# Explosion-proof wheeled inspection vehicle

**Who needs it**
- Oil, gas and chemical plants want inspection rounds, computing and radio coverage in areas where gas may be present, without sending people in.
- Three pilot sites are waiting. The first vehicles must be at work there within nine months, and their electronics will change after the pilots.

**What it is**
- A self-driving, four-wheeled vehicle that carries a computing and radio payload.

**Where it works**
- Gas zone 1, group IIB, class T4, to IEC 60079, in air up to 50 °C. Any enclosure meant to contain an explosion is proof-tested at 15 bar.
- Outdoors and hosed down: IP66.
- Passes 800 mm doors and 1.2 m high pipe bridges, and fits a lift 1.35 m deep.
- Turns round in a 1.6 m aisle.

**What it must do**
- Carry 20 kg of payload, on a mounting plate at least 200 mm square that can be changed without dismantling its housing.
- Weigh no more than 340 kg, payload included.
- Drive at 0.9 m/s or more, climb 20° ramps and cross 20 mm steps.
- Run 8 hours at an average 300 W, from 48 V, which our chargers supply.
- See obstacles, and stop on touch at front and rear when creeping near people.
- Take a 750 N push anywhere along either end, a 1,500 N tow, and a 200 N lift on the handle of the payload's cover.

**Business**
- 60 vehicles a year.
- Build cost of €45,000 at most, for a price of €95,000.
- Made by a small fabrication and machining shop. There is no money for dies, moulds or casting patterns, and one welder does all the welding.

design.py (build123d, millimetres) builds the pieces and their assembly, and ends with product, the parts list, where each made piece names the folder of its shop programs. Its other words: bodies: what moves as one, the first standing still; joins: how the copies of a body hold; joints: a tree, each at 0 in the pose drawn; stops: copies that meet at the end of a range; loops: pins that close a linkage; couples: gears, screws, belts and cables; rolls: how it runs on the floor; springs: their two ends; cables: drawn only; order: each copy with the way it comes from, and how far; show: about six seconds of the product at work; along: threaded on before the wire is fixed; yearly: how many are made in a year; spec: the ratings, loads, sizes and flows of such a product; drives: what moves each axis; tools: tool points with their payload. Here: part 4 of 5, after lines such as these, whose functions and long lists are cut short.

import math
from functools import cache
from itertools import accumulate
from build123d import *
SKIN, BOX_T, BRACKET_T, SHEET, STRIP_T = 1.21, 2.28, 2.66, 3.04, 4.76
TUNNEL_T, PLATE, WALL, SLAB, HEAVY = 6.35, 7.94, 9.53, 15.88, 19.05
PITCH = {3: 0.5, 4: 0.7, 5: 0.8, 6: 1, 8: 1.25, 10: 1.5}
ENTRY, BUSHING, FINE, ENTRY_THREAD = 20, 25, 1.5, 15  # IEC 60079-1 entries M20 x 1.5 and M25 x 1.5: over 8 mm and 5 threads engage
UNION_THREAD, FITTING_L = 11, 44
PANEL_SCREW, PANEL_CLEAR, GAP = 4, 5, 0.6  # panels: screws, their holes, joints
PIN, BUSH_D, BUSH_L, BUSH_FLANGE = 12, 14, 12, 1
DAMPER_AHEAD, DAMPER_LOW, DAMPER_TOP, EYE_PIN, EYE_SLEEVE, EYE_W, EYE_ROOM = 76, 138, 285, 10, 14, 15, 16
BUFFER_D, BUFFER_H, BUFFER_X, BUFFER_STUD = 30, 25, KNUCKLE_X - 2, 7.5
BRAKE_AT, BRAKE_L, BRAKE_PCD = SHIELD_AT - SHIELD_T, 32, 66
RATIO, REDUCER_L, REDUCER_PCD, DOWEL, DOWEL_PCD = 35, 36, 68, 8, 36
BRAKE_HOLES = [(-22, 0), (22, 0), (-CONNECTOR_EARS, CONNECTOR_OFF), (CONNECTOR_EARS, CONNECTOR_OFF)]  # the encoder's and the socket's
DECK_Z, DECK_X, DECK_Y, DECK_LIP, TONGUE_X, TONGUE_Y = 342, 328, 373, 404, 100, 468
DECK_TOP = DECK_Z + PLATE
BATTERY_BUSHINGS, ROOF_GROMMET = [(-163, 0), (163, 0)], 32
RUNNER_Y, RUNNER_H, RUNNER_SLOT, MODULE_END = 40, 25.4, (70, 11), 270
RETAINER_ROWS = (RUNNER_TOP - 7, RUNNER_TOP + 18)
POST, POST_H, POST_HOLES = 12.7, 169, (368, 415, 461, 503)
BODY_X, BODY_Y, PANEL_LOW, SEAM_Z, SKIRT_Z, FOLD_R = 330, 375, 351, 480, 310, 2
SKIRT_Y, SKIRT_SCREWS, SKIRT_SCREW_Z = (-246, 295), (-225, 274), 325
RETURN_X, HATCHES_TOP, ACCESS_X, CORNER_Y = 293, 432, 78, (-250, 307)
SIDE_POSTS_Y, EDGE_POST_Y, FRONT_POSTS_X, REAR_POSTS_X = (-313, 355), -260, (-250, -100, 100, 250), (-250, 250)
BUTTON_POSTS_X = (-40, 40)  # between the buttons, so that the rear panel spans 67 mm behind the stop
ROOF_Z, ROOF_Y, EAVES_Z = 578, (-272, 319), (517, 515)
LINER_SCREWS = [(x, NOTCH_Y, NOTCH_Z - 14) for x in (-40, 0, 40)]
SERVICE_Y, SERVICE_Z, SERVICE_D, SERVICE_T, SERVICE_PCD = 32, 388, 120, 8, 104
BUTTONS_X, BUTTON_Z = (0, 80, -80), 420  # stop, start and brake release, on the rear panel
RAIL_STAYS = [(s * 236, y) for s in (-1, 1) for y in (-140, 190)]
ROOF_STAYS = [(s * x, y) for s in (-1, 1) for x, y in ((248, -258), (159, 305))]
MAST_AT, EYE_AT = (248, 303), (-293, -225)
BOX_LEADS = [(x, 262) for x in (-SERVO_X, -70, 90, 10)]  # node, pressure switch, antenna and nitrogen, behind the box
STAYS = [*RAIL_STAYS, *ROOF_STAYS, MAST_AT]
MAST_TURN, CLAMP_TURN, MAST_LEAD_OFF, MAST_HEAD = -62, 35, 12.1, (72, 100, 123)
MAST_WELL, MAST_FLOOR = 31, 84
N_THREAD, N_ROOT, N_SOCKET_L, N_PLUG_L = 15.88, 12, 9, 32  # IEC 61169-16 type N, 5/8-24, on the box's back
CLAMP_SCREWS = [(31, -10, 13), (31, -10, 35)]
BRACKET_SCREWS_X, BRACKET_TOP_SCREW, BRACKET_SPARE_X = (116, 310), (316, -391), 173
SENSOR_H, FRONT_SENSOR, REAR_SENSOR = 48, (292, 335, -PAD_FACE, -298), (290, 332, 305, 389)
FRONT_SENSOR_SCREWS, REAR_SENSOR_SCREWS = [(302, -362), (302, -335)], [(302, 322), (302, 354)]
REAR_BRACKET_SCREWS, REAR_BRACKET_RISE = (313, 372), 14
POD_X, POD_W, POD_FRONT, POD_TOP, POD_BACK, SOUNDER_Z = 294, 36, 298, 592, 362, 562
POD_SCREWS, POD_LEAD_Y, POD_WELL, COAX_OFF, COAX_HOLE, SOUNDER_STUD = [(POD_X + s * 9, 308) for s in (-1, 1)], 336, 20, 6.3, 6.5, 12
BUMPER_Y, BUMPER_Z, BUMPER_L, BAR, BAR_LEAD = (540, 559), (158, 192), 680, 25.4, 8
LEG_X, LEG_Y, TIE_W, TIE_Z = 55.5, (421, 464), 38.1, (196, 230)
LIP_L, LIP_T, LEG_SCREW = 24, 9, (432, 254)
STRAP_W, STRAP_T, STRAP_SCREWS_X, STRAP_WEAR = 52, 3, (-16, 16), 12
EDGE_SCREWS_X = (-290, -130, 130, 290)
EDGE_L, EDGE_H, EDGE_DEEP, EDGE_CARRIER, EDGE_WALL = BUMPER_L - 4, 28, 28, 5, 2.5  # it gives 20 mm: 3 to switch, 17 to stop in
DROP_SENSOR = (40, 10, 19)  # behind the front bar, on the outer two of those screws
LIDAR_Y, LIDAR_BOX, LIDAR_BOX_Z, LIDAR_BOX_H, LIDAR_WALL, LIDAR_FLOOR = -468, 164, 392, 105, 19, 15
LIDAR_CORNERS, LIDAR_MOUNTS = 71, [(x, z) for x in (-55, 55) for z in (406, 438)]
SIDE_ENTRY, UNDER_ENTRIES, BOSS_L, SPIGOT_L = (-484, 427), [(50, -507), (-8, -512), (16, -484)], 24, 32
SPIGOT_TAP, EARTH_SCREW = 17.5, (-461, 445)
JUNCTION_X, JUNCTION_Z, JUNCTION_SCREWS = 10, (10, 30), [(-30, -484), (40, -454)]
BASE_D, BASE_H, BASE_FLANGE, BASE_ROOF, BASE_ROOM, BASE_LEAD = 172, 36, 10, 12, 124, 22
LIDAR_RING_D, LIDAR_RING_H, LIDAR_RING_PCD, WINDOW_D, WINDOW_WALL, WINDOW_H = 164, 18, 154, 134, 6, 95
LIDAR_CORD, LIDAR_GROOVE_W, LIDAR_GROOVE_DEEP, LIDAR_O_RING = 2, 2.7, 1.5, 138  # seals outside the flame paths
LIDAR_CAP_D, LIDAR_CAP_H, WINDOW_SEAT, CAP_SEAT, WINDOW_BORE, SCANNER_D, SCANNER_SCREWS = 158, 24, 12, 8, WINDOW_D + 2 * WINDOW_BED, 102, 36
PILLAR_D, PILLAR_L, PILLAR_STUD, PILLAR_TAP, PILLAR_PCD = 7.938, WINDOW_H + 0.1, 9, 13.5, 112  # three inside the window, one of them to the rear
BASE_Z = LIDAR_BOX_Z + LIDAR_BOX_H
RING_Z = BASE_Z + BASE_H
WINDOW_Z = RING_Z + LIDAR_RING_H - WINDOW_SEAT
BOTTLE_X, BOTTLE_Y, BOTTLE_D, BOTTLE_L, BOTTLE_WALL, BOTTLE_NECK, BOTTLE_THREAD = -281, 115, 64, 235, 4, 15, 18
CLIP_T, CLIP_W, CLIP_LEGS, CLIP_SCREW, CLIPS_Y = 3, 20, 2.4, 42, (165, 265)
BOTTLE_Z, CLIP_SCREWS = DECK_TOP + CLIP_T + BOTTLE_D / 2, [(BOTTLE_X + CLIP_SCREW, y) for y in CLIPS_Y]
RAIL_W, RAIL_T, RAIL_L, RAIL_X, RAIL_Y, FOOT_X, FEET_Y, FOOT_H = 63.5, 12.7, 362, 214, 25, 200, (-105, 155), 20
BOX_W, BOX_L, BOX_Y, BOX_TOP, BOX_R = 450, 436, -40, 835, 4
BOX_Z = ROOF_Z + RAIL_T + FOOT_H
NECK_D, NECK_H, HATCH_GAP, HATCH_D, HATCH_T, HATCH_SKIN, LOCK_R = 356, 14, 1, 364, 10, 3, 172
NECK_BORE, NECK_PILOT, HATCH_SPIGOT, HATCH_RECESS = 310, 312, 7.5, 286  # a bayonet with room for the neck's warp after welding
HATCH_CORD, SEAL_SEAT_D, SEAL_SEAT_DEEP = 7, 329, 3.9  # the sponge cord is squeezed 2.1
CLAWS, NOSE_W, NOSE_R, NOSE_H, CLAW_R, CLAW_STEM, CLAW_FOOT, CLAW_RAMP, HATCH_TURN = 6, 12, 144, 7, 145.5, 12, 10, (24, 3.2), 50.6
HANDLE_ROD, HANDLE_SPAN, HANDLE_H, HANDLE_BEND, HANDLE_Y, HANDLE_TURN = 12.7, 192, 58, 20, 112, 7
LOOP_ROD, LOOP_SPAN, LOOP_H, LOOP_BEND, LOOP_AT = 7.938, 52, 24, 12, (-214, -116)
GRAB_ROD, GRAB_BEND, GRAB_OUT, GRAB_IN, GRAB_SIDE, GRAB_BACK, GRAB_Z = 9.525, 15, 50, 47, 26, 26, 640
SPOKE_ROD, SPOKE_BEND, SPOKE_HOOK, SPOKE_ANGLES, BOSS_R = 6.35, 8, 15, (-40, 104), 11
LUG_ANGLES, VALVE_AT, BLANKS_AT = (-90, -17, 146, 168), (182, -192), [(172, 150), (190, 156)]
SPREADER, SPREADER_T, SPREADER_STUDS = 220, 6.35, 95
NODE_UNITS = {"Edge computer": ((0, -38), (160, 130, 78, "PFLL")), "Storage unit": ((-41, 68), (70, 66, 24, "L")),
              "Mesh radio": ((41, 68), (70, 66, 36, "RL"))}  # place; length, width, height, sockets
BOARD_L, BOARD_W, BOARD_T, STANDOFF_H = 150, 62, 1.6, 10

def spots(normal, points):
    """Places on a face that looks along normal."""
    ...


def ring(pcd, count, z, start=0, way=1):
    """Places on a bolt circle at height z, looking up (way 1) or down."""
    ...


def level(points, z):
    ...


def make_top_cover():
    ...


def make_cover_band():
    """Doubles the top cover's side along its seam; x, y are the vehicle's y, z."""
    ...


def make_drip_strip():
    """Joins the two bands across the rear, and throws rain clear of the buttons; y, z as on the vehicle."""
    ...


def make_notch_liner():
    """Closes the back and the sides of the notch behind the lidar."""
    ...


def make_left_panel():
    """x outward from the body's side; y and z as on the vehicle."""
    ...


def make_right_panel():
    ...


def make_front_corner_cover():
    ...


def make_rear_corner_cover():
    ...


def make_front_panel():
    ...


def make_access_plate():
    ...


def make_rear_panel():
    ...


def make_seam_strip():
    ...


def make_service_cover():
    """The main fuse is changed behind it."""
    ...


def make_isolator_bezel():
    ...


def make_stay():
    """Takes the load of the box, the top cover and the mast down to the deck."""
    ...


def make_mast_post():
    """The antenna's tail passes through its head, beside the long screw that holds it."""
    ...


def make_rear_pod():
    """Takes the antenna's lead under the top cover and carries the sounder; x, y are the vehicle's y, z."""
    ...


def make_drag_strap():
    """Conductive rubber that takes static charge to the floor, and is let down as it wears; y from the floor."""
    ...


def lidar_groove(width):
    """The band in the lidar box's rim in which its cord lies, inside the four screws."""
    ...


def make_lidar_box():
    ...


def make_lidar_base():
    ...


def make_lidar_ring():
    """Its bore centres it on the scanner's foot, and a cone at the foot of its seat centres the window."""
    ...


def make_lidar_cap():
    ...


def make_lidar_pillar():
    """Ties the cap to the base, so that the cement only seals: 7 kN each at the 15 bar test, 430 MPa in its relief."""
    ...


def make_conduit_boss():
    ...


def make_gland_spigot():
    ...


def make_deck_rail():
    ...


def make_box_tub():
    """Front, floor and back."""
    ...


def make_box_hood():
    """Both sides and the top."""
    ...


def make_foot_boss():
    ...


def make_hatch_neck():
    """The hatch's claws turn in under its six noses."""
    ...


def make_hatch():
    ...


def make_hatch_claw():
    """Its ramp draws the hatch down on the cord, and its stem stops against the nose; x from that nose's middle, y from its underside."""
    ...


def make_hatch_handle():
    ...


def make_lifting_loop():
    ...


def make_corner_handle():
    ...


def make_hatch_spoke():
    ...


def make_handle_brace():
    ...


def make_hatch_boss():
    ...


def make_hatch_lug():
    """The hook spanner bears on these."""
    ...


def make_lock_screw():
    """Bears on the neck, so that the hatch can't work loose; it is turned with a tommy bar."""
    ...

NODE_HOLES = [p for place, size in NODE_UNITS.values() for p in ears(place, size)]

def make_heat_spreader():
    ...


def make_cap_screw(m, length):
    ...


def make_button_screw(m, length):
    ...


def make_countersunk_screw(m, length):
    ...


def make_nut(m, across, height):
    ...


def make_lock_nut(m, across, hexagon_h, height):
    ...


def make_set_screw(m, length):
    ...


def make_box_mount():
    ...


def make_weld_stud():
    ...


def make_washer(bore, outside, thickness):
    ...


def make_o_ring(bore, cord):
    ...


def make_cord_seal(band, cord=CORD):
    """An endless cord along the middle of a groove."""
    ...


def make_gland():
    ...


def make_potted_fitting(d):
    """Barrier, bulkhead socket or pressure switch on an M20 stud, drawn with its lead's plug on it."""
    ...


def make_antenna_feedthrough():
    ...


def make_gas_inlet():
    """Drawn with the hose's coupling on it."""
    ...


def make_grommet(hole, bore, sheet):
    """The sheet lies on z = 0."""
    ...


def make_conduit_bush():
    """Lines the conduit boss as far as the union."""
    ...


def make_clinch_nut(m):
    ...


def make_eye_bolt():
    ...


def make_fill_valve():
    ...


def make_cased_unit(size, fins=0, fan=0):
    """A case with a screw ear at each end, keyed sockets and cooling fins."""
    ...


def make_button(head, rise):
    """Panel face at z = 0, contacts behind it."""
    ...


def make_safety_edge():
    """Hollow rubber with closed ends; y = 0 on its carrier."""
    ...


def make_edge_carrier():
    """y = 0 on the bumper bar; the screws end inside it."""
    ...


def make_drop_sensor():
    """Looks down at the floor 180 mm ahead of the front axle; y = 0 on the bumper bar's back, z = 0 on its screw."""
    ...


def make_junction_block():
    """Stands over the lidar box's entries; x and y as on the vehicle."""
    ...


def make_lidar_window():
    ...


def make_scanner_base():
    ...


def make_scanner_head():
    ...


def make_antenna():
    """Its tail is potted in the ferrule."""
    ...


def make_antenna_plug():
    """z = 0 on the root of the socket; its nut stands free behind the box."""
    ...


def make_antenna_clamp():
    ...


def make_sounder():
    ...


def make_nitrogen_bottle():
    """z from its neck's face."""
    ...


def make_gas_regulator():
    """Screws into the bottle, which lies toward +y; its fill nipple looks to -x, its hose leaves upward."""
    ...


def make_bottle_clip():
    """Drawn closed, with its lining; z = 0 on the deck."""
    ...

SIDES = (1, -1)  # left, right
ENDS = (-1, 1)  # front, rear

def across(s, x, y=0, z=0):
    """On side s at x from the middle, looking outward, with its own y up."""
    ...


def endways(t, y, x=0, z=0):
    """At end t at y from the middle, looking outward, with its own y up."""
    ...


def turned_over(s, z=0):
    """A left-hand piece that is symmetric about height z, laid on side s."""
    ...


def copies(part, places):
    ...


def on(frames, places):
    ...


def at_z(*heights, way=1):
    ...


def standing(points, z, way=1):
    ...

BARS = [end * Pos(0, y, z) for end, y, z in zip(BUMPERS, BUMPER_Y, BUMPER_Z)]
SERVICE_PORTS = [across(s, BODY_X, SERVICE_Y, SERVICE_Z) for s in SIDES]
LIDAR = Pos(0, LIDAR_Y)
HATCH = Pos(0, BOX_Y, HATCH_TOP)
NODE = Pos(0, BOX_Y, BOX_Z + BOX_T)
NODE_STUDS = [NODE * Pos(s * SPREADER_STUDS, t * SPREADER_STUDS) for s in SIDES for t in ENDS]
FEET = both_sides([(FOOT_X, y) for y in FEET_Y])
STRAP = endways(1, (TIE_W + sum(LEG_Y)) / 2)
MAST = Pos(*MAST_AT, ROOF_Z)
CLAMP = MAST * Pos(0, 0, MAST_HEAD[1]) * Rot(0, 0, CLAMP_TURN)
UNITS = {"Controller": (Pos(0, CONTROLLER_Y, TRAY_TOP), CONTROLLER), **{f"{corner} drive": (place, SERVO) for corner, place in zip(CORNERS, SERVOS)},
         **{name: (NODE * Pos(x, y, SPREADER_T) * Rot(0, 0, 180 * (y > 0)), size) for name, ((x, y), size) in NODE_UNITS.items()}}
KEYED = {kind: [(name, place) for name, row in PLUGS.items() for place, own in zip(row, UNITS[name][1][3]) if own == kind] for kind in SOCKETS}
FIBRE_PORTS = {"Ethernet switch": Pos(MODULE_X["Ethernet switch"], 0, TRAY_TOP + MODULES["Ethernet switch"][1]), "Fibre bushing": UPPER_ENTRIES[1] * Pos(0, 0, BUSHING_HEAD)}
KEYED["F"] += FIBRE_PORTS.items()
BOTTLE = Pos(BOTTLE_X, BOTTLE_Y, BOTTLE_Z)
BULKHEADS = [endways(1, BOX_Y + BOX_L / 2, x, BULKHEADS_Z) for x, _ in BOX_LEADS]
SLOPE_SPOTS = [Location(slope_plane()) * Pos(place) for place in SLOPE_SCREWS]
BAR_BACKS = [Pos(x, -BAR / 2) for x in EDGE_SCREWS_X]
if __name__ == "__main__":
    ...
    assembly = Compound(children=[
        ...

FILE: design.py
        *copies(make_button_screw(8, 25), on(BARS, standing([(s * LEG_X, 0) for s in SIDES], -BAR / 2 - LIP_T, -1))),  # Bumper bar bolt
        *copies(make_button_screw(5, 12), [across(s, LEG_X + HEAVY / 2, -LEG_SCREW[0], LEG_SCREW[1]) for s in SIDES]),  # Leg screw
        *copies(make_button_screw(6, 10), on(BARS[:1], [across(s, BUMPER_L / 2) for s in SIDES])),  # Bar end screw
        *copies(make_edge_carrier(), on(BARS, [Pos(0, BAR / 2)])),  # Edge carrier
        *copies(make_safety_edge(), on(BARS, [Pos(0, BAR / 2 + EDGE_CARRIER)])),  # Safety edge
        *copies(make_button_screw(5, 30), on(on(BARS[:1], BAR_BACKS[1:3]) + on(BARS[1:], BAR_BACKS), [Rot(90, 0, 0)])),  # Edge screw
        *copies(make_drop_sensor(), on(BARS[:1], BAR_BACKS[::3])),  # Drop sensor
        *copies(make_button_screw(5, 40), on(on(BARS[:1], BAR_BACKS[::3]), [Pos(0, -DROP_SENSOR[1]) * Rot(90, 0, 0)])),  # Drop sensor screw
        STRAP * make_drag_strap(),  # Drag strap-1
        *copies(make_button_screw(5, 12), on([STRAP], standing([(x, TIE_Z[1]) for x in STRAP_SCREWS_X], STRAP_T))),  # Strap screw

        LIDAR * Pos(0, 0, LIDAR_BOX_Z) * make_lidar_box(),  # Lidar box-1
        *copies(make_countersunk_screw(6, 20), [endways(1, LIDAR_Y + LIDAR_BOX / 2 + WALL, x, z) for x, z in LIDAR_MOUNTS]),  # Lidar box screw
        across(1, LIDAR_BOX / 2, *SIDE_ENTRY) * make_conduit_boss(),  # Conduit boss-1
        across(1, LIDAR_BOX / 2 - 13, *SIDE_ENTRY) * make_conduit_bush(),  # Conduit bush-1
        *copies(make_gland_spigot(), standing(UNDER_ENTRIES[:2], LIDAR_BOX_Z, -1)),  # Gland spigot
        *copies(make_gland(), standing(UNDER_ENTRIES[:2], LIDAR_BOX_Z - SPIGOT_L, -1)),  # Lidar box gland
        standing(UNDER_ENTRIES[2:], LIDAR_BOX_Z, -1)[0] * make_potted_fitting(22),  # Sensor barrier-1
        across(1, LIDAR_BOX / 2, *EARTH_SCREW) * make_button_screw(4, 6),  # Earth screw-1
        Pos(0, 0, LIDAR_BOX_Z + LIDAR_FLOOR) * make_junction_block(),  # Junction block-1
        *copies(make_cap_screw(4, 16), standing(JUNCTION_SCREWS, LIDAR_BOX_Z + LIDAR_FLOOR + 9)),  # Junction screw
        LIDAR * Pos(0, 0, BASE_Z - LIDAR_GROOVE_DEEP / 2) * make_cord_seal(lidar_groove(0.02), LIDAR_CORD),  # Lidar box seal-1
        LIDAR * Pos(0, 0, BASE_Z) * make_lidar_base(),  # Lidar base-1
        *copies(make_cap_screw(6, 25), on([LIDAR], ring(LIDAR_CORNERS * math.sqrt(8), 4, BASE_Z + BASE_FLANGE, 45))),  # Lidar base screw
        LIDAR * Pos(0, 0, RING_Z) * make_scanner_base(),  # Lidar motor-1
        LIDAR * Pos(0, 0, RING_Z) * make_scanner_head(),  # Lidar head-1
        *copies(make_cap_screw(5, 20), on([LIDAR], ring(2 * SCANNER_SCREWS, 2, RING_Z - BASE_ROOF, way=-1))),  # Lidar screw
        LIDAR * Pos(0, 0, RING_Z - LIDAR_GROOVE_DEEP / 2) * make_o_ring(LIDAR_O_RING, LIDAR_CORD),  # Lidar O-ring-1
        LIDAR * Pos(0, 0, RING_Z) * make_lidar_ring(),  # Lidar ring-1
        *copies(make_cap_screw(4, 16), on([LIDAR], ring(LIDAR_RING_PCD, 8, RING_Z + 8))),  # Lidar ring screw
        LIDAR * Pos(0, 0, WINDOW_Z) * make_lidar_window(),  # Lidar window-1
        LIDAR * Pos(0, 0, WINDOW_Z + PILLAR_L - CAP_SEAT) * make_lidar_cap(),  # Lidar cap-1
        *copies(make_lidar_pillar(), on([LIDAR], ring(PILLAR_PCD, 3, WINDOW_Z, 90))),  # Lidar pillar
        *copies(make_cap_screw(5, 30), on([LIDAR], ring(PILLAR_PCD, 3, RING_Z - BASE_ROOF, 90, -1))),  # Pillar screw

        BOTTLE * Rot(-90, 0, 0) * make_nitrogen_bottle(),  # Nitrogen bottle-1
        BOTTLE * make_gas_regulator(),  # Gas regulator-1
        *copies(make_bottle_clip(), [Pos(BOTTLE_X, y, DECK_TOP) for y in CLIPS_Y]),  # Bottle clip
        *copies(make_cap_screw(6, 10), standing(CLIP_SCREWS, DECK_TOP + CLIP_LEGS)),  # Clip screw

        *copies(make_set_screw(8, 20), standing(STAYS, DECK_Z + 20)),  # Stay stud
        *copies(make_stay(), standing(STAYS, DECK_TOP)),  # Stay
        Pos(BODY_X, 0) * make_left_panel(),  # Left panel-1
        Pos(-BODY_X, 0) * make_right_panel(),  # Right panel-1
        *copies(make_clinch_nut(PANEL_SCREW), on(SERVICE_PORTS, ring(SERVICE_PCD, 6, -SKIN, 30, -1)) + spots((0, 1, 0), [(x, y + 2 * SKIN, z) for x, y, z in LINER_SCREWS]) + on(SLOPE_SPOTS, at_z(-SKIN, way=-1))),  # Clinch nut
        SERVICE_PORTS[0] * make_service_cover(),  # Service cover-1
        SERVICE_PORTS[1] * make_isolator_bezel(),  # Isolator bezel-1
        *copies(make_button_screw(PANEL_SCREW, 12), on(SERVICE_PORTS, ring(SERVICE_PCD, 6, SERVICE_T, 30))),  # Service cover screw
        *copies(make_seam_strip(), [Pos(s * (BODY_X - 0.5), 8, SEAM_Z - 1) for s in SIDES]),  # Seam strip
        *copies(make_front_corner_cover(), [Pos(s * BODY_X, -BODY_Y) * turned_over(s, (PANEL_LOW + HATCHES_TOP) / 2) for s in SIDES]),  # Front corner cover
        *copies(make_rear_corner_cover(), [Pos(s * BODY_X, BODY_Y) * turned_over(s, (PANEL_LOW + HATCHES_TOP) / 2) * Rot(180, 0, 0) for s in SIDES]),  # Rear corner cover
        endways(-1, BODY_Y - SKIN) * make_front_panel(),  # Front panel-1
        *copies(make_access_plate(), [endways(-1, BODY_Y - SKIN), endways(1, -BODY_Y)]),  # Access plate
        endways(1, BODY_Y - SKIN) * make_rear_panel(),  # Rear panel-1
        endways(1, BODY_Y, -BUTTONS_X[0], BUTTON_Z) * make_button(40, 39),  # Stop button-1
        endways(1, BODY_Y, -BUTTONS_X[1], BUTTON_Z) * make_button(24, 26),  # Start button-1
        endways(1, BODY_Y, -BUTTONS_X[2], BUTTON_Z) * make_button(24, 26),  # Release key-1
        *copies(make_nut(22, 27, 6), [endways(1, BODY_Y - SKIN - 6, -x, BUTTON_Z) for x in BUTTONS_X]),  # Button nut
        *copies(make_button_screw(PANEL_SCREW, 10), [across(s, BODY_X, y, z) for s in SIDES for y in (*SIDE_POSTS_Y, EDGE_POST_Y) for z in POST_HOLES[:3 - (y == EDGE_POST_Y)]]),  # Side screw
        *copies(make_button_screw(PANEL_SCREW, 6), [across(s, BODY_X, y, SKIRT_SCREW_Z) for s in SIDES for y in SKIRT_SCREWS]),  # Skirt screw
        *copies(make_button_screw(PANEL_SCREW, 10), [endways(-1, BODY_Y, x, z) for x in FRONT_POSTS_X for z in POST_HOLES[:3]]),  # Front screw
        *copies(make_button_screw(PANEL_SCREW, 10), [endways(1, BODY_Y, x, z) for x in REAR_POSTS_X + BUTTON_POSTS_X for z in POST_HOLES[:3:2]]),  # Rear screw
        Pos(0, 0, 0) * make_top_cover(),  # Top cover-1
        *copies(make_cover_band(), [across(1, s * (BODY_X + SKIN / 2)) for s in SIDES]),  # Cover band
        Pos(0, 0, 0) * make_drip_strip(),  # Drip strip-1
        *copies(make_button_screw(PANEL_SCREW, 6), SLOPE_SPOTS),  # Slope screw
        *copies(make_grommet(ROOF_GROMMET, 10, SKIN), standing(BOX_LEADS, ROOF_Z - SKIN)),  # Roof grommet
        Pos(0, 0, 0) * make_notch_liner(),  # Notch liner-1
        *copies(make_button_screw(PANEL_SCREW, 6), spots((0, -1, 0), LINER_SCREWS)),  # Liner screw
        *copies(make_button_screw(PANEL_SCREW, 10), [across(s, BODY_X, y, POST_HOLES[3]) for s in SIDES for y in SIDE_POSTS_Y] + [endways(t, BODY_Y, x, POST_HOLES[3]) for t in ENDS for x in REAR_POSTS_X]),  # Top cover screw
        *copies(make_button_screw(8, 16), standing(ROOF_STAYS, ROOF_Z)),  # Roof screw
        Pos(*EYE_AT, ROOF_Z) * make_eye_bolt(),  # Eye bolt-1
        standing([EYE_AT], ROOF_Z - SKIN, -1)[0] * make_lock_nut(6, 10, 5.2, 7),  # Eye bolt nut-1
        across(1, POD_X) * make_rear_pod(),  # Rear pod-1
        *copies(make_button_screw(5, 8), standing(POD_SCREWS, ROOF_Z - SKIN, -1)),  # Pod screw
        endways(1, POD_BACK, POD_X, SOUNDER_Z) * make_sounder(),  # Sounder-1
        MAST * Pos(0, 0, MAST_FLOOR) * make_cap_screw(8, 100),  # Mast screw-1
        MAST * Rot(0, 0, MAST_TURN) * make_mast_post(),  # Mast post-1
        CLAMP * make_antenna_clamp(),  # Antenna clamp-1
        *copies(make_cap_screw(5, 20), on([CLAMP], spots((0, -1, 0), CLAMP_SCREWS))),  # Clamp screw
        MAST * Pos(0, 0, MAST_HEAD[2]) * make_antenna(),  # Antenna-1

        *copies(make_deck_rail(), [Pos(s * RAIL_X, RAIL_Y, ROOF_Z) * Rot(0, 0, 90 - 90 * s) for s in SIDES]),  # Deck rail
        *copies(make_button_screw(8, 25), standing(RAIL_STAYS, ROOF_Z + RAIL_T)),  # Deck rail screw
        *copies(make_box_mount(), standing(FEET, ROOF_Z + RAIL_T)),  # Box mount
        *copies(make_countersunk_screw(8, 20), standing(FEET, ROOF_Z, -1)),  # Box mount screw
        Pos(0, BOX_Y, BOX_Z) * make_box_tub(),  # Box tub-1
        Pos(0, BOX_Y, BOX_Z) * make_box_hood(),  # Box hood-1
        *copies(make_foot_boss(), standing(FEET, BOX_Z + BOX_T)),  # Foot boss
        *copies(make_weld_stud(), NODE_STUDS),  # Weld stud
        Pos(0, BOX_Y, BOX_TOP) * make_hatch_neck(),  # Hatch neck-1
        Pos(*LOOP_AT, BOX_TOP) * make_lifting_loop(),  # Lifting loop-1
        Pos(-BOX_W / 2, BOX_Y - BOX_L / 2, GRAB_Z) * make_corner_handle(),  # Corner handle-1
        Pos(*VALVE_AT, BOX_TOP) * make_fill_valve(),  # Fill valve-1
        standing([VALVE_AT], BOX_TOP - BOX_T, -1)[0] * make_nut(8, 13, 4),  # Fill valve nut-1
        *copies(make_button_screw(5, 10), standing(BLANKS_AT, BOX_TOP)),  # Blanking screw
        *copies(make_lock_nut(5, 8, 4.7, 6.2), standing(BLANKS_AT, BOX_TOP - BOX_T, -1)),  # Blanking nut
        BULKHEADS[0] * make_potted_fitting(23),  # Node connector-1
        BULKHEADS[1] * make_potted_fitting(22),  # Pressure switch-1
        BULKHEADS[2] * make_antenna_feedthrough(),  # Antenna feedthrough-1
        BULKHEADS[2] * Pos(0, 0, N_ROOT) * make_antenna_plug(),  # Antenna plug-1
        BULKHEADS[3] * make_gas_inlet(),  # Gas inlet-1
        *copies(make_nut(ENTRY, 24, 4), on(BULKHEADS, at_z(-BOX_T, way=-1))),  # Box gland nut
        NODE * make_heat_spreader(),  # Heat spreader-1
        *copies(make_washer(8.4, 16, 1.6), on(NODE_STUDS, at_z(SPREADER_T))),  # Spreader washer
        *copies(make_lock_nut(8, 13, 6.8, 9.2), on(NODE_STUDS, at_z(SPREADER_T + 1.6))),  # Spreader nut
        UNITS["Edge computer"][0] * make_cased_unit(UNITS["Edge computer"][1], 16, fan=80),  # Edge computer-1
        UNITS["Storage unit"][0] * make_cased_unit(UNITS["Storage unit"][1]),  # Storage unit-1
        UNITS["Mesh radio"][0] * make_cased_unit(UNITS["Mesh radio"][1], 6),  # Mesh radio-1
        *copies(make_cap_screw(4, 8), on([NODE], standing(NODE_HOLES, SPREADER_T + 3))),  # Node screw
        HATCH * Pos(0, 0, -HATCH_T) * make_hatch(),  # Hatch-1
        Pos(0, BOX_Y, BOX_TOP + NECK_H + (HATCH_GAP - SEAL_SEAT_DEEP) / 2) * make_o_ring(NECK_PILOT - 1.5, HATCH_CORD),  # Hatch O-ring-1
        *copies(make_hatch_claw(), [Pos(0, BOX_Y, BOX_TOP) * Rot(0, 0, 360 * k / CLAWS) * across(1, CLAW_R) for k in range(CLAWS)]),  # Hatch claw
        HATCH * make_hatch_boss(),  # Hatch boss-1
        HATCH * Rot(0, 0, HANDLE_TURN) * Pos(0, HANDLE_Y) * make_hatch_handle(),  # Hatch handle-1
        *copies(make_hatch_spoke(), [HATCH * Rot(0, 0, a) * Pos(0, 0, SPOKE_ROD / 2) for a in SPOKE_ANGLES]),  # Hatch spoke
        *copies(make_handle_brace(), [HATCH * Rot(0, 0, HANDLE_TURN + math.degrees(math.atan2(HANDLE_Y, s * HANDLE_SPAN / 2))) * across(1, BOSS_R, 0, SPOKE_ROD / 2) for s in SIDES]),  # Handle brace
        *copies(make_hatch_lug(), [HATCH * Rot(0, 0, a) * across(1, HATCH_D / 2, 0, -4) for a in LUG_ANGLES]),  # Hatch lug
        HATCH * Pos(0, -LOCK_R) * make_lock_screw(),  # Lock screw-1
    ])


# ---------------------------------------------------------------- product

YELLOW, BLACK, STAINLESS = "#d9a22c paint", "black paint", "stainless steel"
S235, S355, DC01, C45, ALU, SS304 = "mild steel S235", "structural steel S355", "steel DC01", "steel C45", "aluminium 6061-T6", "stainless steel 304"


def thread(male, d, pitch, start, end):
    return {"male": male, "d": d, "pitch": pitch, "from": list(start), "to": list(end)}


def stud(d, length, pitch=None, free=0):
    """A male thread from z = -free down to -length."""
    return thread(True, d, pitch or PITCH[d], (0, 0, -free), (0, 0, -length))


def holes(m, depth, way, points, pitch=None):
    return [thread(False, m, pitch or PITCH[m], p, Vector(p) + Vector(way) * depth) for p in points]


def made(material, finish, *names):
    return {name: {"folder": name.lower().replace(" ", "_"), "material": material, "finish": finish} for name in names}


def screws(standard, *names, finish=STAINLESS):
    return {name: {"bought": standard, "finish": finish} for name in names}


def unit(name, material, finish, grams, threads=None, **more):
    return {"bought": name, "material": material, "finish": finish, "grams": grams, **({"threads": threads} if threads else {}), **more}


def shoulder(d, length, grams):
    return unit(f"shoulder screw {d} x {length}, M{d - 2}, ISO 7379, 12.9, zinc flake", "alloy steel 42CrMo4", "zinc steel", grams, [stud(d - 2, {10: 13, 12: 16}[d], free=2.5)])


MOTOR = "frameless torque motor 70 x 30, bore 40, 2 N m at 14.4 A, 48 V, 3000 rpm, Hall sensors, PTC thermistor 130 C"
REDUCER = f"two-stage planetary reducer {RATIO} to 1, 86 x 40, 70 N m, 160 N m peak, flange output"
BRAKE = "spring-applied holding brake, size 05, 2 N m, 24 V 15 W, bore 10, 76 x 32, PTC thermistor 130 C"
ENCODER = "magnetic kit encoder 4096 steps, bore 8"
DRIVE_CONNECTOR = "keyed and latching hybrid connector, 3 x 30 A and 12 x 3 A, socket with screw ears and crimp plug"
WHEEL_BEARING = "angular contact ball bearing 71816, 80 x 100 x 10"
DAMPER = "coil-over damper 165 x 55, eyes 14 and 10, spring 28 N/mm, free length 109"
SCANNER = "16-channel lidar with spindle motor, 102 x 81, 360 x 30 degrees, 12 V 10 W, Ethernet and two protective field outputs"
RANGE_SENSOR = "flameproof side-looking ultrasonic sensor 12 V 1 W, CAN and field output, with potted armoured tail"
ROTOR_BEARING = "deep groove ball bearing 6001-2Z C3, 12 x 28 x 8"
EDGE = "pressure-sensitive safety edge 28 x 28 x 676, 8k2, hollow, 3 mm to switch and 17 of overtravel, on its carrier with steel thread inserts"
BOLT_SEAL = "bonded seal M10, 10.7 x 18 x 1.5, steel ring with nitrile lip"
GLAND = unit("flameproof cable gland M20 x 1.5, cable 6 to 14 mm, IP68", "brass", "nickel", 60, [stud(ENTRY, ENTRY_THREAD, FINE)])
POTTED = unit("potted line bushing M25 x 1.5, up to 14 cores", "brass", "brass", 70, [stud(BUSHING, ENTRY_THREAD, FINE)])
BUSH = unit("flanged composite bush 12 x 14 x 12, flange 20", "bronze", "bronze", 5)
GROMMET = unit("cable grommet for a 22 mm hole, bore 15", "rubber EPDM", "black rubber", 3)

PIECES = {
    **made(S355, YELLOW, "Deck plate", "Chamber side", "Chamber end", "Partition", "Chamber flange", "Tunnel half", "Tunnel flange", "Tunnel bulkhead", "Cheek", "Cross plate", "Hull rib",
           "Upright", "Wishbone", "Bumper plate", "Front bumper leg", "Rear bumper leg", "Bumper tie"),
    **made(S235, YELLOW, "Tray boss", "Battery runner", "Damper pad", "Panel post", "Skirt strip", "Lidar bracket", "Left front bracket", "Right front bracket", "Rear bracket",
           "Conduit boss", "Gland spigot", "Entry boss", "Bushing boss"),
    **made(DC01, YELLOW, "Top cover", "Cover band", "Drip strip", "Notch liner", "Left panel", "Right panel", "Front corner cover", "Rear corner cover", "Front panel", "Access plate", "Rear panel"),
    **made(ALU, YELLOW, "Motor cover", "Hub cap", "Tyre ring", "Service cover", "Isolator bezel", "Bumper bar", "Lidar box", "Chamber lid", "Battery cover"),
    **made(ALU, BLACK, "Damper mount", "Rim", "Mast post", "Rear pod"), **made(S355, BLACK, "Wheel hub"),
    **made(ALU, "aluminium", "Drive flange", "Stay", "Deck rail", "Lidar ring", "Heat spreader"),
    **made(ALU, "#c4c6c8 paint", "Lidar cap"), **made(ALU, "#4b4e54 paint", "Lidar base"),
    **made("aluminium 5052-H32", "aluminium", "Control tray"),
    **made(C45, "steel", "Rotor shaft", "End shield"), **made(C45, "nickel", "Spindle"), **made("alloy steel 42CrMo4", "blackened steel", "Lidar pillar"),
    **made(S235, "zinc steel", "Battery retainer"),
    **made("acetal (POM)", "black plastic", "Front guard", "Rear guard"),
    **made("rubber EPDM", "black rubber", "Drag strap"), **made("silicone", "#e8e4d8 plastic", "Seam strip"), **made("FR4", "green", "Brake board"),
    **made(SS304, STAINLESS, "Box tub", "Box hood", "Foot boss", "Hatch neck", "Hatch", "Hatch boss", "Hatch handle", "Hatch spoke", "Handle brace", "Hatch lug",
           "Hatch claw", "Lock screw", "Lifting loop", "Corner handle"),

    # Screws are A2-70, the lid's and the battery covers' A4-80 and blackened ones 12.9. All but those of covers and panels are set with medium threadlocker, and every entry with sealing compound
    **screws("ISO4762 M3x6", "Board screw"), **screws("ISO4762 M3x10", "Encoder screw"), **screws("ISO4762 M4x25", "Mounting rail screw"),
    **screws("ISO4762 M4x8", "Node screw"), **screws("ISO4762 M4x10", "Unit screw", "Drive flange screw"), **screws("ISO4762 M4x16", "Shield screw", "Lidar ring screw", "Junction screw"),
    **screws("ISO4762 M4x40", "Brake screw"), **screws("ISO4762 M5x12", "Tray screw", "Retainer screw"),
    **screws("ISO4762 M5x16", "Strip screw", "Sensor screw"), **screws("ISO4762 M5x20", "Lidar screw", "Clamp screw"),
    **screws("ISO4762 M5x20", "Wheel bolt", finish="blackened steel"), **screws("ISO4762 M5x35", "Reducer screw", finish="blackened steel"), **screws("ISO4762 M5x40", "Drive bolt"),
    **screws("ISO4762 M6x16", "Battery cover screw"), **screws("ISO4762 M8x16", "Front bracket bolt", "Bumper frame bolt"), **screws("ISO4762 M10x30", "Lid bolt"),
    **screws("ISO4762 M6x10", "Clip screw"), **screws("ISO4762 M8x100", "Mast screw"), **screws("ISO4762 M8x30", "Lower damper bolt", finish="blackened steel"), **screws("ISO4762 M8x35", "Mount bolt"),
    **screws("ISO7380 M4x6", "Skirt screw", "Liner screw", "Slope screw", "Earth screw"), **screws("ISO7380 M4x12", "Service cover screw"), **screws("ISO7380 M5x8", "Pod screw"),
    **screws("ISO7380 M4x10", "Side screw", "Front screw", "Rear screw", "Top cover screw"),
    **screws("ISO7380 M5x12", "Front bracket screw", "Rear bracket screw", "Strap screw", "Leg screw"), **screws("ISO7380 M5x40", "Drop sensor screw"),
    **screws("ISO7380 M5x25", "Guard screw"), **screws("ISO7380 M5x30", "Edge screw"), **screws("ISO7380 M6x10", "Bracket top screw", "Bar end screw"),
    **screws("ISO4762 M6x25", "Lidar base screw", finish="blackened steel"), **screws("ISO4762 M5x30", "Pillar screw", finish="blackened steel"),
    **screws("ISO7380 M8x16", "Roof screw"), **screws("ISO7380 M8x25", "Deck rail screw", "Bumper bar bolt"),
    **screws("ISO10642 M6x20", "Lidar box screw"), **screws("ISO10642 M8x20", "Box mount screw"), **screws("ISO4026 M8x20", "Stay stud"), **screws("ISO10642 M4x8", "Hub cap screw"),
    **screws("ISO7040 M5", "Blanking nut"), **screws("ISO7040 M6", "Eye bolt nut"), **screws("ISO7040 M8", "Spreader nut"),
    **screws("ISO4035 M8", "Fill valve nut"), **screws("ISO7089 M8", "Spreader washer"),
    **screws("CLINCH M4", "Clinch nut", "Tray nut"), **screws("CLINCH M3", "Standoff nut"),
    **screws("ISO2338 4x12", "Cap dowel"), **screws("ISO2338 8x20", "Drive dowel", finish="steel"), **screws("ISO2338 5x35", "Clocking dowel"), **screws("ISO2338 6x20", "Lid dowel"),
    "Rotor bearing inner": unit(ROTOR_BEARING, "bearing steel 100Cr6", "steel", 7), "Rotor bearing outer": unit(ROTOR_BEARING, "bearing steel 100Cr6", "steel", 15),
    **screws("ORING 92x2.5", "Motor cover O-ring", finish="black rubber"), **screws("ORING 97x2.5", "Hub cap O-ring", finish="black rubber"),
    **screws("ORING 138x2", "Lidar O-ring", finish="black rubber"),
    "Hatch O-ring": unit("endless sponge cord 7 mm, skinned closed-cell silicone foam", "foam", "black rubber", 18),
    "Weld stud": unit("weld stud ISO 13918 PD M8 x 25, A2", SS304, STAINLESS, 10, [thread(True, 8, 1.25, (0, 0, 3), (0, 0, 25))]),
    "Blanking screw": unit("button head sealing screw M5 x 10 with O-ring, A2", SS304, STAINLESS, 2.4, [stud(5, 10)]),  # closes a spare hole
    "Board standoff": unit("male-female hexagon standoff M3 x 10 + 6", "brass", "brass", 2.2, [stud(3, 6), *holes(3, 6, (0, 0, -1), [(0, 0, STANDOFF_H)])]),
    "Eye bolt": unit("eye bolt DIN 580 M6", "steel", YELLOW, 14, [stud(6, 12)]),  # lifts the top cover only
    "Key": unit("parallel key DIN6885 A 3 x 3 x 10, steel C45", C45, "steel", 0.7),
    "Inner pivot": shoulder(PIN, 120, 128), "Outer pivot": shoulder(PIN, 60, 75), "Upper damper pin": shoulder(EYE_PIN, 30, 33),
    "Damper sleeve": unit("hardened and ground spacer sleeve 8.2 x 14 x 16", "bearing steel 100Cr6", "steel", 13),
    "Damper washer": unit("large washer ISO7093 M8, 24 x 2, zinc steel", "steel", "zinc steel", 6.2),
    "Wave washer": unit("bearing preload washer 22 x 27.6, waved, fitted height 1, free height 2.2, 40 N", "spring steel", "blackened steel", 0.6),
    "Preload shim": unit("peelable shim ring 80 x 86 x 1.5, layers of 0.025", SS304, STAINLESS, 6),  # drawn as peeled: to the measured gap of 0.9 to 1.4, and one layer more
    "Lid bolt seal": unit(BOLT_SEAL, "steel", "zinc steel", 1.5), "Lid bolt seal lip": unit(BOLT_SEAL, "rubber NBR", "black rubber", 0.06),  # under the bolts that stand inside the cord
    "Wishbone bush": BUSH, "Upright bush": BUSH,
    "Lid seal": unit("endless O-ring cord 3 mm, NBR", "rubber NBR", "black rubber", 15), "Battery cover seal": unit("endless O-ring cord 2 mm, NBR", "rubber NBR", "black rubber", 2.6),
    "Lidar box seal": unit("endless O-ring cord 2 mm, NBR", "rubber NBR", "black rubber", 2),
    "Floor gland": GLAND, "Wall gland": GLAND, "Drive gland": GLAND, "Lidar box gland": GLAND, "Partition bushing": POTTED, "Battery bushing": POTTED,
    "Charge bushing": unit("potted line bushing M20 x 1.5, 2 x 4 mm2 and 4 pilot cores", "brass", "brass", 48, [stud(ENTRY, ENTRY_THREAD, FINE)]),
    "Fibre bushing": unit("potted optical fibre bushing M20 x 1.5, LC socket in its head, LC pigtail", "brass", "brass", 55, [stud(ENTRY, ENTRY_THREAD, FINE)]),
    "Box gland nut": unit("gland locknut M20 x 1.5", "brass", "nickel", 5, holes(ENTRY, 4, (0, 0, 1), [(0, 0, 0)], FINE)),
    "Blanking plug": unit("flameproof stopping plug M20 x 1.5, hexagon socket", "brass", "nickel", 48, [stud(ENTRY, ENTRY_THREAD, FINE)]),
    "Conduit union": unit("flameproof plug-in conduit union M20 x 1.5, potted, 8 poles", SS304, STAINLESS, 170, [stud(ENTRY, UNION_THREAD, FINE)]),
    "Entry barrier": unit("screw-in flameproof intrinsic safety barrier M20 x 1.5, potted, up to 5 channels of 28 V 93 mA, with M12 plug", "brass", "nickel", 110, [stud(ENTRY, ENTRY_THREAD, FINE)]),
    "Sensor barrier": unit("screw-in flameproof intrinsic safety barrier M20 x 1.5, potted, 5 channels of 15 V 150 mA, 100 ohm, with M12 plug", "brass", "nickel", 110, [stud(ENTRY, ENTRY_THREAD, FINE)]),
    "Node connector": unit("gas-tight flameproof bulkhead connector M20 x 1.5, 60 V 10 A and one fibre, with LC pigtail, plug and earth tag", SS304, STAINLESS, 130, [stud(ENTRY, ENTRY_THREAD, FINE)]),
    "Pressure switch": unit("intrinsically safe gauge pressure switch 0.5 kPa, two contacts, M20 x 1.5 with sealing washer, with M12 plug", SS304, STAINLESS, 100, [stud(ENTRY, ENTRY_THREAD, FINE)]),
    "Antenna feedthrough": unit("gas-tight intrinsically safe antenna coupler M20 x 1.5, N socket outside, coaxial tail inside", "brass", "nickel", 80,
                                [stud(ENTRY, ENTRY_THREAD, FINE), thread(True, N_THREAD, 25.4 / 24, (0, 0, N_ROOT), (0, 0, N_ROOT + N_SOCKET_L))]),
    "Nitrogen bottle": unit("composite gas cylinder 0.5 L 300 bar, 64 x 235, neck M18 x 1.5, filled with nitrogen", "aluminium", BLACK, 620,
                            holes(BOTTLE_THREAD, BOTTLE_NECK + 3, (0, 0, 1), [(0, 0, 0)], FINE)),
    "Gas regulator": unit("two-stage nitrogen regulator 300 bar to 2 kPa, M18 x 1.5, with shut-off, burst disc, gauge, capped fill nipple and 5 L/min restrictor", "aluminium", "aluminium", 450,
                          [thread(True, BOTTLE_THREAD, FINE, (0, 0, 0), (0, BOTTLE_NECK, 0))]),
    "Bottle clip": unit("P-clip 64 mm, band 20 wide, rubber-lined steel, M6", "steel", "zinc steel", 52),
    "Gas inlet": unit("self-sealing bulkhead quick coupling M20 x 1.5 for 6 mm hose, with non-return valve and sealing washer", SS304, STAINLESS, 110, [stud(ENTRY, ENTRY_THREAD, FINE)]),
    "Fill valve": unit("nitrogen fill and purge valve M8 with 12 kPa relief for 10 L/min, cap and sealing washer", SS304, STAINLESS, 12, [stud(8, 9)]),
    "Roof grommet": unit("split cable grommet for a 32 mm hole, bore 10", "rubber EPDM", "black rubber", 6),  # with it out, the lead's plug passes
    "Cross plate grommet": GROMMET, "Bulkhead grommet": GROMMET,
    "Conduit bush": unit("insulating cable bush 10.5 x 14 x 27, with collar", "PA6", "black plastic", 2),
    "Bump stop": unit("rubber buffer 30 x 25, 70 Shore A, stud M8", "rubber CR", "black rubber", 36, [stud(8, BUFFER_STUD)]),
    "Box mount": unit("bonded rubber vibration mount 30 x 20, M8 male and female", "rubber", "black rubber", 42,
                      [thread(True, 8, 1.25, (0, 0, FOOT_H), (0, 0, FOOT_H + 20)), *holes(8, 9, (0, 0, 1), [(0, 0, 0)])]),

    "Tyre": unit("antistatic solid press-on tyre 240 x 102, bore buffed for bonding on a 148 rim, 150 kg", "rubber NR", "black rubber", 2800),
    "Damper body": unit(DAMPER, "aluminium", BLACK, 150), "Damper rod": unit(DAMPER, "steel", "blackened steel", 160),
    "Damper spring": unit(DAMPER, "spring steel", "#c8281a paint", 120),
    "Stator": unit(MOTOR, "laminated silicon steel", "steel", 315), "Windings": unit(MOTOR, "copper, potted", "copper", 113),  # the copper in the slots counts with the stator
    "Magnet ring": unit(MOTOR, "steel ring with neodymium magnets", "nickel", 175),
    "Reducer housing": unit(REDUCER, "steel", "blackened steel", 880), "Reducer sun": unit(REDUCER, "steel", "steel", 20), "Reducer carrier": unit(REDUCER, "steel", "steel", 520),
    "Brake": unit(BRAKE, S235, "zinc steel", 597, holes(3, 8, (0, 0, -1), level(BRAKE_HOLES, BRAKE_L))),
    "Brake disc": unit(BRAKE, "steel hub, aluminium disc with linings", "black", 53),
    "Encoder": unit(ENCODER, "PBT-GF30", "black plastic", 25), "Encoder ring": unit(ENCODER, "steel", "steel", 22),
    "Drive socket": unit(DRIVE_CONNECTOR, "PBT-GF30", "black plastic", 12), "Drive plug": unit(DRIVE_CONNECTOR, "PBT-GF30", "black plastic", 17),
    "Wheel bearing inner": unit(WHEEL_BEARING, "bearing steel 100Cr6", "steel", 55), "Wheel bearing outer": unit(WHEEL_BEARING, "bearing steel 100Cr6", "steel", 95),
    "Lip seal": unit("rotary shaft seal 90 x 110 x 12, type AS, nbr", "rubber", "black rubber", 62),

    "Battery module": unit("lithium iron phosphate battery module 25.6 V 50 Ah 100 A, with cell protection and thermistor", "aluminium", "#2f5f9e paint", 11500,
                           holes(5, 11, (-1, 0, 0), [(MODULE_END, s * RUNNER_Y, RETAINER_ROWS[1]) for s in SIDES])),
    "Terminal strip": unit("double-deck terminal strip, 2 x 29 ways, 30 A", "PA6", "grey plastic", 260),
    "Junction block": unit("terminal board, 16 ways, 6 A", "PA6", "grey plastic", 150),
    "Lead plug": unit("keyed and latching signal plug, up to 8 poles, 3 A", "PA6", "green plastic", 3),
    "Power plug": unit("keyed and latching power plug, 2 poles, 30 A", "PA6", "orange plastic", 4),
    "Supply plug": unit("keyed and latching supply plug, 2 poles, 8 A", "PA6", "black plastic", 3),
    "Motor plug": unit("keyed and latching hybrid plug, 3 x 30 A and 12 x 3 A", "PBT-GF30", "black plastic", 12),
    "Fibre plug": unit("LC optical plug, IEC 61754-20, for one bend-insensitive fibre that carries both ways", "PBT-GF30", "blue plastic", 2),
    "Radio plug": unit("QMA snap-on coaxial plug, 50 ohm, to 6 GHz, for 6 mm cable", "brass", "nickel", 9),
    "End bracket": unit("end bracket for 35 mm rail", "PA6", "grey plastic", 8),
    "Charging socket": unit("flameproof interlocked charging socket 60 V 25 A with two pilot contacts and screw cap, potted entry M20 x 1.5", "aluminium", "#4b4e54 paint", 560, [stud(ENTRY, ENTRY_THREAD, FINE)]),
    "Isolator": unit("flameproof battery isolator switch 60 V 125 A, potted entry M25 x 1.5", "aluminium", "#b3261e paint", 600, [stud(BUSHING, ENTRY_THREAD, FINE)]),
    "Main fuse": unit("flameproof fuse holder with screw cap and its 100 A 80 V DC fuse, potted entry M25 x 1.5", "aluminium", "#4b4e54 paint", 480, [stud(BUSHING, ENTRY_THREAD, FINE)]),
    "Servo drive": unit("servo drive 48 V, 15 A, 23 A peak, CANopen, two-channel safe torque off and safe speed, latching thermistor trip, cooled through its base", "aluminium", BLACK, 280),
    "Controller": unit("vehicle controller 12 V 25 W, with inertial unit, CAN, RS-485 and Ethernet", "aluminium", "#4b4e54 paint", 750),
    "Mounting rail": unit("top hat rail EN 60715, 35 x 7.5", "steel", "zinc steel", 85),
    "Fuse block": unit("rail fuse block 125 A, 6 ways with minus links, 80 V DC, fuses 5 x 25 A and 10 A", "PA6", "white plastic", 240),
    "Battery protection unit": unit("battery management unit, 16 cells, 51.2 V 120 A, CAN", "PA6", "green plastic", 260),
    "Contactor": unit("two-pole DC contactor 80 V 125 A with mirror contact, coil 24 V 4 W", "PA6", "grey plastic", 420),
    "Charge relay": unit("two-pole DC relay 80 V 32 A, coil 48 V 1.5 W", "PA6", "grey plastic", 110),
    "Safety relay": unit("configurable two-channel safety relay 24 V 4 W, 20 inputs, 4 outputs, 2 contact pairs of 6 A, CAN", "PA6", "yellow plastic", 260),
    "Edge evaluator": unit("safety edge evaluator for two 8k2 edges, 24 V 1 W", "PA6", "yellow plastic", 110),
    "Converter 24 V": unit("DC converter 48 V to 24 V, 120 W", "aluminium", "aluminium", 380),
    "Converter 12 V": unit("DC converter 48 V to 12 V, 60 W", "aluminium", "aluminium", 240),
    "Ethernet switch": unit("Ethernet switch, 4 copper ports and one LC fibre port, 12 V 3 W", "aluminium", BLACK, 200),
    "Stop button": unit("emergency stop button 22 mm, 40 mm head, twist release, 2 NC, IP66", "PA6", "red plastic", 70, [stud(22, 13, FINE)]),
    "Start button": unit("push button 22 mm, 1 NO, IP66", "PA6", "green plastic", 50, [stud(22, 13, FINE)]),
    "Release key": unit("key switch 22 mm, spring return, 2 NO, IP66", "PA6", "black plastic", 70, [stud(22, 13, FINE)]),
    "Drop sensor": unit("intrinsically safe optical floor sensor 8 to 15 V 0.2 W, range 300 mm", "PA6", "black plastic", 20),
    "Button nut": unit("panel nut M22 x 1.5", "brass", "nickel", 10, holes(22, 6, (0, 0, 1), [(0, 0, 0)], FINE)),
    "Front sensor": unit(RANGE_SENSOR, "aluminium", "#a4a7ab paint", 420, [
        *[t for s in SIDES for t in holes(5, 12, (0, 0, -s), level(FRONT_SENSOR_SCREWS, s * SENSOR_H / 2))], *holes(5, 12, (0, 1, 0), [(BRACKET_SCREWS_X[1], FRONT_SENSOR[2], 0)])]),
    "Front sensor face": unit(RANGE_SENSOR, "PC", "#33363c plastic", 6),
    "Rear sensor": unit("flameproof ultrasonic sensor 12 V 1 W, CAN and field output, with potted armoured tail", "aluminium", "#33363c paint", 330, [
        *[t for s in SIDES for t in holes(5, 12, (0, 0, -s), level(REAR_SENSOR_SCREWS, s * SENSOR_H / 2))],
        *holes(5, 11, (-1, 0, 0), [(REAR_SENSOR[1], y, s * REAR_BRACKET_RISE) for y in REAR_BRACKET_SCREWS for s in SIDES])]),
    "Safety edge": unit(EDGE, "rubber EPDM", "black rubber", 140),
    "Edge carrier": unit(EDGE, "aluminium", BLACK, 250, holes(5, EDGE_CARRIER, (0, 1, 0), [(x, 0, 0) for x in EDGE_SCREWS_X])),
    "Lidar motor": unit(SCANNER, "aluminium", "#33363c paint", 520, holes(5, 10, (0, 0, 1), [(s * SCANNER_SCREWS, 0, 0) for s in SIDES])),
    "Lidar head": unit(SCANNER, "aluminium", BLACK, 480),
    "Lidar window": unit("infrared window, ground and coated glass tube 134 x 6 x 95", "glass", "#0f63c0 plastic", 565),
    "Antenna": unit("omnidirectional fibreglass antenna 0.7 to 6 GHz, 38 x 372, 50 ohm, with 1 m potted coaxial tail", "glass fibre", "#d2d4d6 plastic", 320),
    "Antenna plug": unit("N type clamp plug with hexagon nut, for 6 mm coaxial cable", "brass", "nickel", 42, holes(N_THREAD, N_SOCKET_L - 1, (0, 0, 1), [(0, 0, 1)], 25.4 / 24)),
    "Antenna clamp": unit("antenna mast clamp, 36 mm", "aluminium", "zinc", 130, holes(5, 9, (0, 1, 0), [(x, 1, z) for x, _, z in CLAMP_SCREWS])),
    "Sounder": unit("intrinsically safe sounder 100 dB, 12 to 24 V 25 mA, for a 300 ohm barrier, stud M10", "aluminium", "#9a9ea4 paint", 90, [stud(10, SOUNDER_STUD)]),
    "Edge computer": unit("GPU edge computer 48 V 55 W, with its 80 mm fan and an LC fibre port", "aluminium", BLACK, 2400),
    "Storage unit": unit("encrypted solid-state storage unit 12 V 4 W", "aluminium", "#4b4e54 paint", 160),
    "Mesh radio": unit("mesh, 5G and Wi-Fi radio 12 V 20 W, combined on one QMA antenna port", "aluminium", "aluminium", 260),
}
PIECES["Conduit boss"]["threads"] = [stud(BUSHING, 13, FINE, 3), *holes(ENTRY, 14, (0, 0, -1), [(0, 0, BOSS_L)], FINE)]
PIECES["Gland spigot"]["threads"] = [stud(ENTRY, 13, FINE, 3), *holes(ENTRY, SPIGOT_TAP, (0, 0, -1), [(0, 0, SPIGOT_L)], FINE)]
PIECES["Lidar box"]["threads"] = [*holes(BUSHING, LIDAR_WALL, (-1, 0, 0), [(LIDAR_BOX / 2, SIDE_ENTRY[0] - LIDAR_Y, SIDE_ENTRY[1] - LIDAR_BOX_Z)], FINE),
                                  *holes(ENTRY, LIDAR_FLOOR, (0, 0, 1), [(x, y - LIDAR_Y, 0) for x, y in UNDER_ENTRIES], FINE)]
PIECES["Hatch"]["threads"] = holes(8, HATCH_T, (0, 0, 1), [(0, -LOCK_R, 0)])
PIECES["Lock screw"]["threads"] = [stud(8, HATCH_T + HATCH_GAP, free=1.5)]
PIECES["Lidar pillar"]["threads"] = [thread(True, 6, 1, (0, 0, PILLAR_L + 2), (0, 0, PILLAR_L + PILLAR_STUD)), *holes(5, PILLAR_TAP, (0, 0, 1), [(0, 0, 0)])]
PIECES["Lidar cap"]["threads"] = holes(6, PILLAR_STUD + 1.5, (0, 0, 1), [place.position for place in ring(PILLAR_PCD, 3, CAP_SEAT, 90)])


def named(piece, *numbers):
    return [f"{piece}-{k}" for k in numbers]


def first(piece, count):
    return named(piece, *range(1, count + 1))


def share(piece, k, each=1):
    """The copies of a piece that belong to corner, side or end k."""
    return named(piece, *range(k * each + 1, (k + 1) * each + 1))


def shares(k, *pieces):
    return [copy for p in pieces for copy in (share(p, k) if isinstance(p, str) else share(p[0], k, p[1]))]


def put(what, way=None, travel=60):
    what = [what] if isinstance(what, str) else what
    return {"put": what, "from": list(way), "travel": travel} if way else {"put": what}


def along(what, *moves):
    return {"put": [what] if isinstance(what, str) else what, "path": [list(move) for move in moves]}


def group(name, *steps):
    return {"group": name, "steps": list(steps)}


def joined(kind, some, others):
    """Each of some to the one other, or to its fellow among the others."""
    others = [others] * len(some) if isinstance(others, str) else others
    return [[a, b, kind] for a, b in zip(some, others)]


TOP, BOTTOM, FRONT, REAR = (0, 0, 1), (0, 0, -1), (0, -1, 0), (0, 1, 0)
BODIES, JOINTS, LOOPS, STOPS, COUPLES, SPRINGS, DRIVE_LIST, CORNER_STEPS = {"hull": ["Deck plate-1"], "lidar head": ["Lidar head-1"]}, [], [], [], [], [], [], []

UNIT_COPIES = dict(zip(UNITS, ["Controller-1", *first("Servo drive", 4), *[f"{name}-1" for name in NODE_UNITS]])) | {name: f"{name}-1" for name in FIBRE_PORTS}
PLUG_PIECES = {"L": "Lead plug", "P": "Power plug", "S": "Supply plug", "M": "Motor plug", "F": "Fibre plug", "R": "Radio plug"}
PLUGGED = {f"{piece}-{k + 1}": name for kind, piece in PLUG_PIECES.items() for k, (name, _) in enumerate(KEYED[kind])}
NODE_PLUGS, BUSHING_PLUGS = ([copy for copy, name in PLUGGED.items() if name in units] for units in (NODE_UNITS, ["Fibre bushing"]))
TRAY_PLUGS = [copy for copy in PLUGGED if copy not in NODE_PLUGS + BUSHING_PLUGS]

# Hull and bumper frames are MIG welded, the box and its hatch TIG welded; the chambers' and the tunnel's seams run all round, and no bead is drawn
JOINS = [
    *joined("weld", first("Chamber side", 2) + first("Chamber end", 2) + first("Partition", 2) + first("Tray boss", 8) + first("Tunnel half", 2) + first("Tunnel flange", 2)
            + first("Cheek", 4) + first("Cross plate", 4) + first("Hull rib", 4) + first("Damper pad", 4) + first("Panel post", 14) + first("Skirt strip", 4)
            + first("Entry boss", 12) + first("Bushing boss", 2) + ["Lidar bracket-1", "Tunnel bulkhead-1"], "Deck plate-1"),
    *[j for side in first("Chamber side", 2) for j in joined("weld", first("Chamber end", 2) + first("Partition", 2), side)],
    *joined("weld", first("Chamber side", 2) + first("Chamber end", 2) + first("Partition", 2), "Chamber flange-1"),
    *joined("weld", first("Tunnel half", 2), "Tunnel bulkhead-1"), *joined("weld", [*first("Cover band", 2), "Drip strip-1"], "Top cover-1"),
    *[j for k in range(4) for j in joined("weld", shares(k, "Hull rib", "Damper pad") + share("Cross plate", k // 2, 2), f"Cheek-{k + 1}")],
    ["Tunnel half-1", "Tunnel half-2", "weld"], *joined("weld", first("Battery runner", 2), first("Tunnel half", 2)),
    *[j for flange in first("Tunnel flange", 2) for j in joined("weld", first("Tunnel half", 2), flange)],
    *[j for k, leg in enumerate(("Front bumper leg", "Rear bumper leg")) for other in shares(k, "Bumper plate", "Bumper tie") for j in joined("weld", first(leg, 2), other)],
    *joined("weld", ["Box hood-1", "Corner handle-1"] + first("Foot boss", 4) + first("Weld stud", 4), "Box tub-1"),
    *joined("weld", ["Hatch neck-1", "Lifting loop-1", "Corner handle-1"], "Box hood-1"),
    *joined("weld", ["Hatch boss-1", "Hatch handle-1"] + first("Handle brace", 2) + first("Hatch lug", 4) + first("Hatch spoke", 2) + first("Hatch claw", CLAWS), "Hatch-1"),
    *joined("weld", first("Hatch spoke", 2), "Hatch boss-1"),
    *joined("press", share("Clinch nut", 0, 6), "Left panel-1"), *joined("press", share("Clinch nut", 1, 6), "Right panel-1"),
    *joined("press", named("Clinch nut", 13, 14, 15), "Notch liner-1"), *joined("press", named("Clinch nut", 16, 17, 18, 19), "Top cover-1"),
    *joined("press", first("Lid dowel", 2), "Chamber flange-1"),
    *joined("press", first("Tray nut", 12) + first("Standoff nut", 6), "Control tray-1"), ["Conduit bush-1", "Conduit boss-1", "press"],
    *[[copy, UNIT_COPIES[name], "press"] for copy, name in PLUGGED.items()],  # they are pushed in by hand and latch
    *joined("glue", first("Seam strip", 2), ["Left panel-1", "Right panel-1"]), ["Hatch O-ring-1", "Hatch-1", "glue"],
    *joined("glue", ["Lidar ring-1", "Lidar cap-1"], "Lidar window-1"),  # flameproof joints of silicone cement, which the pillars hold shut
    *joined("clamp", ["Mast post-1", "Antenna-1"], "Antenna clamp-1"), *joined("clamp", first("Bottle clip", 2), "Nitrogen bottle-1"),
]
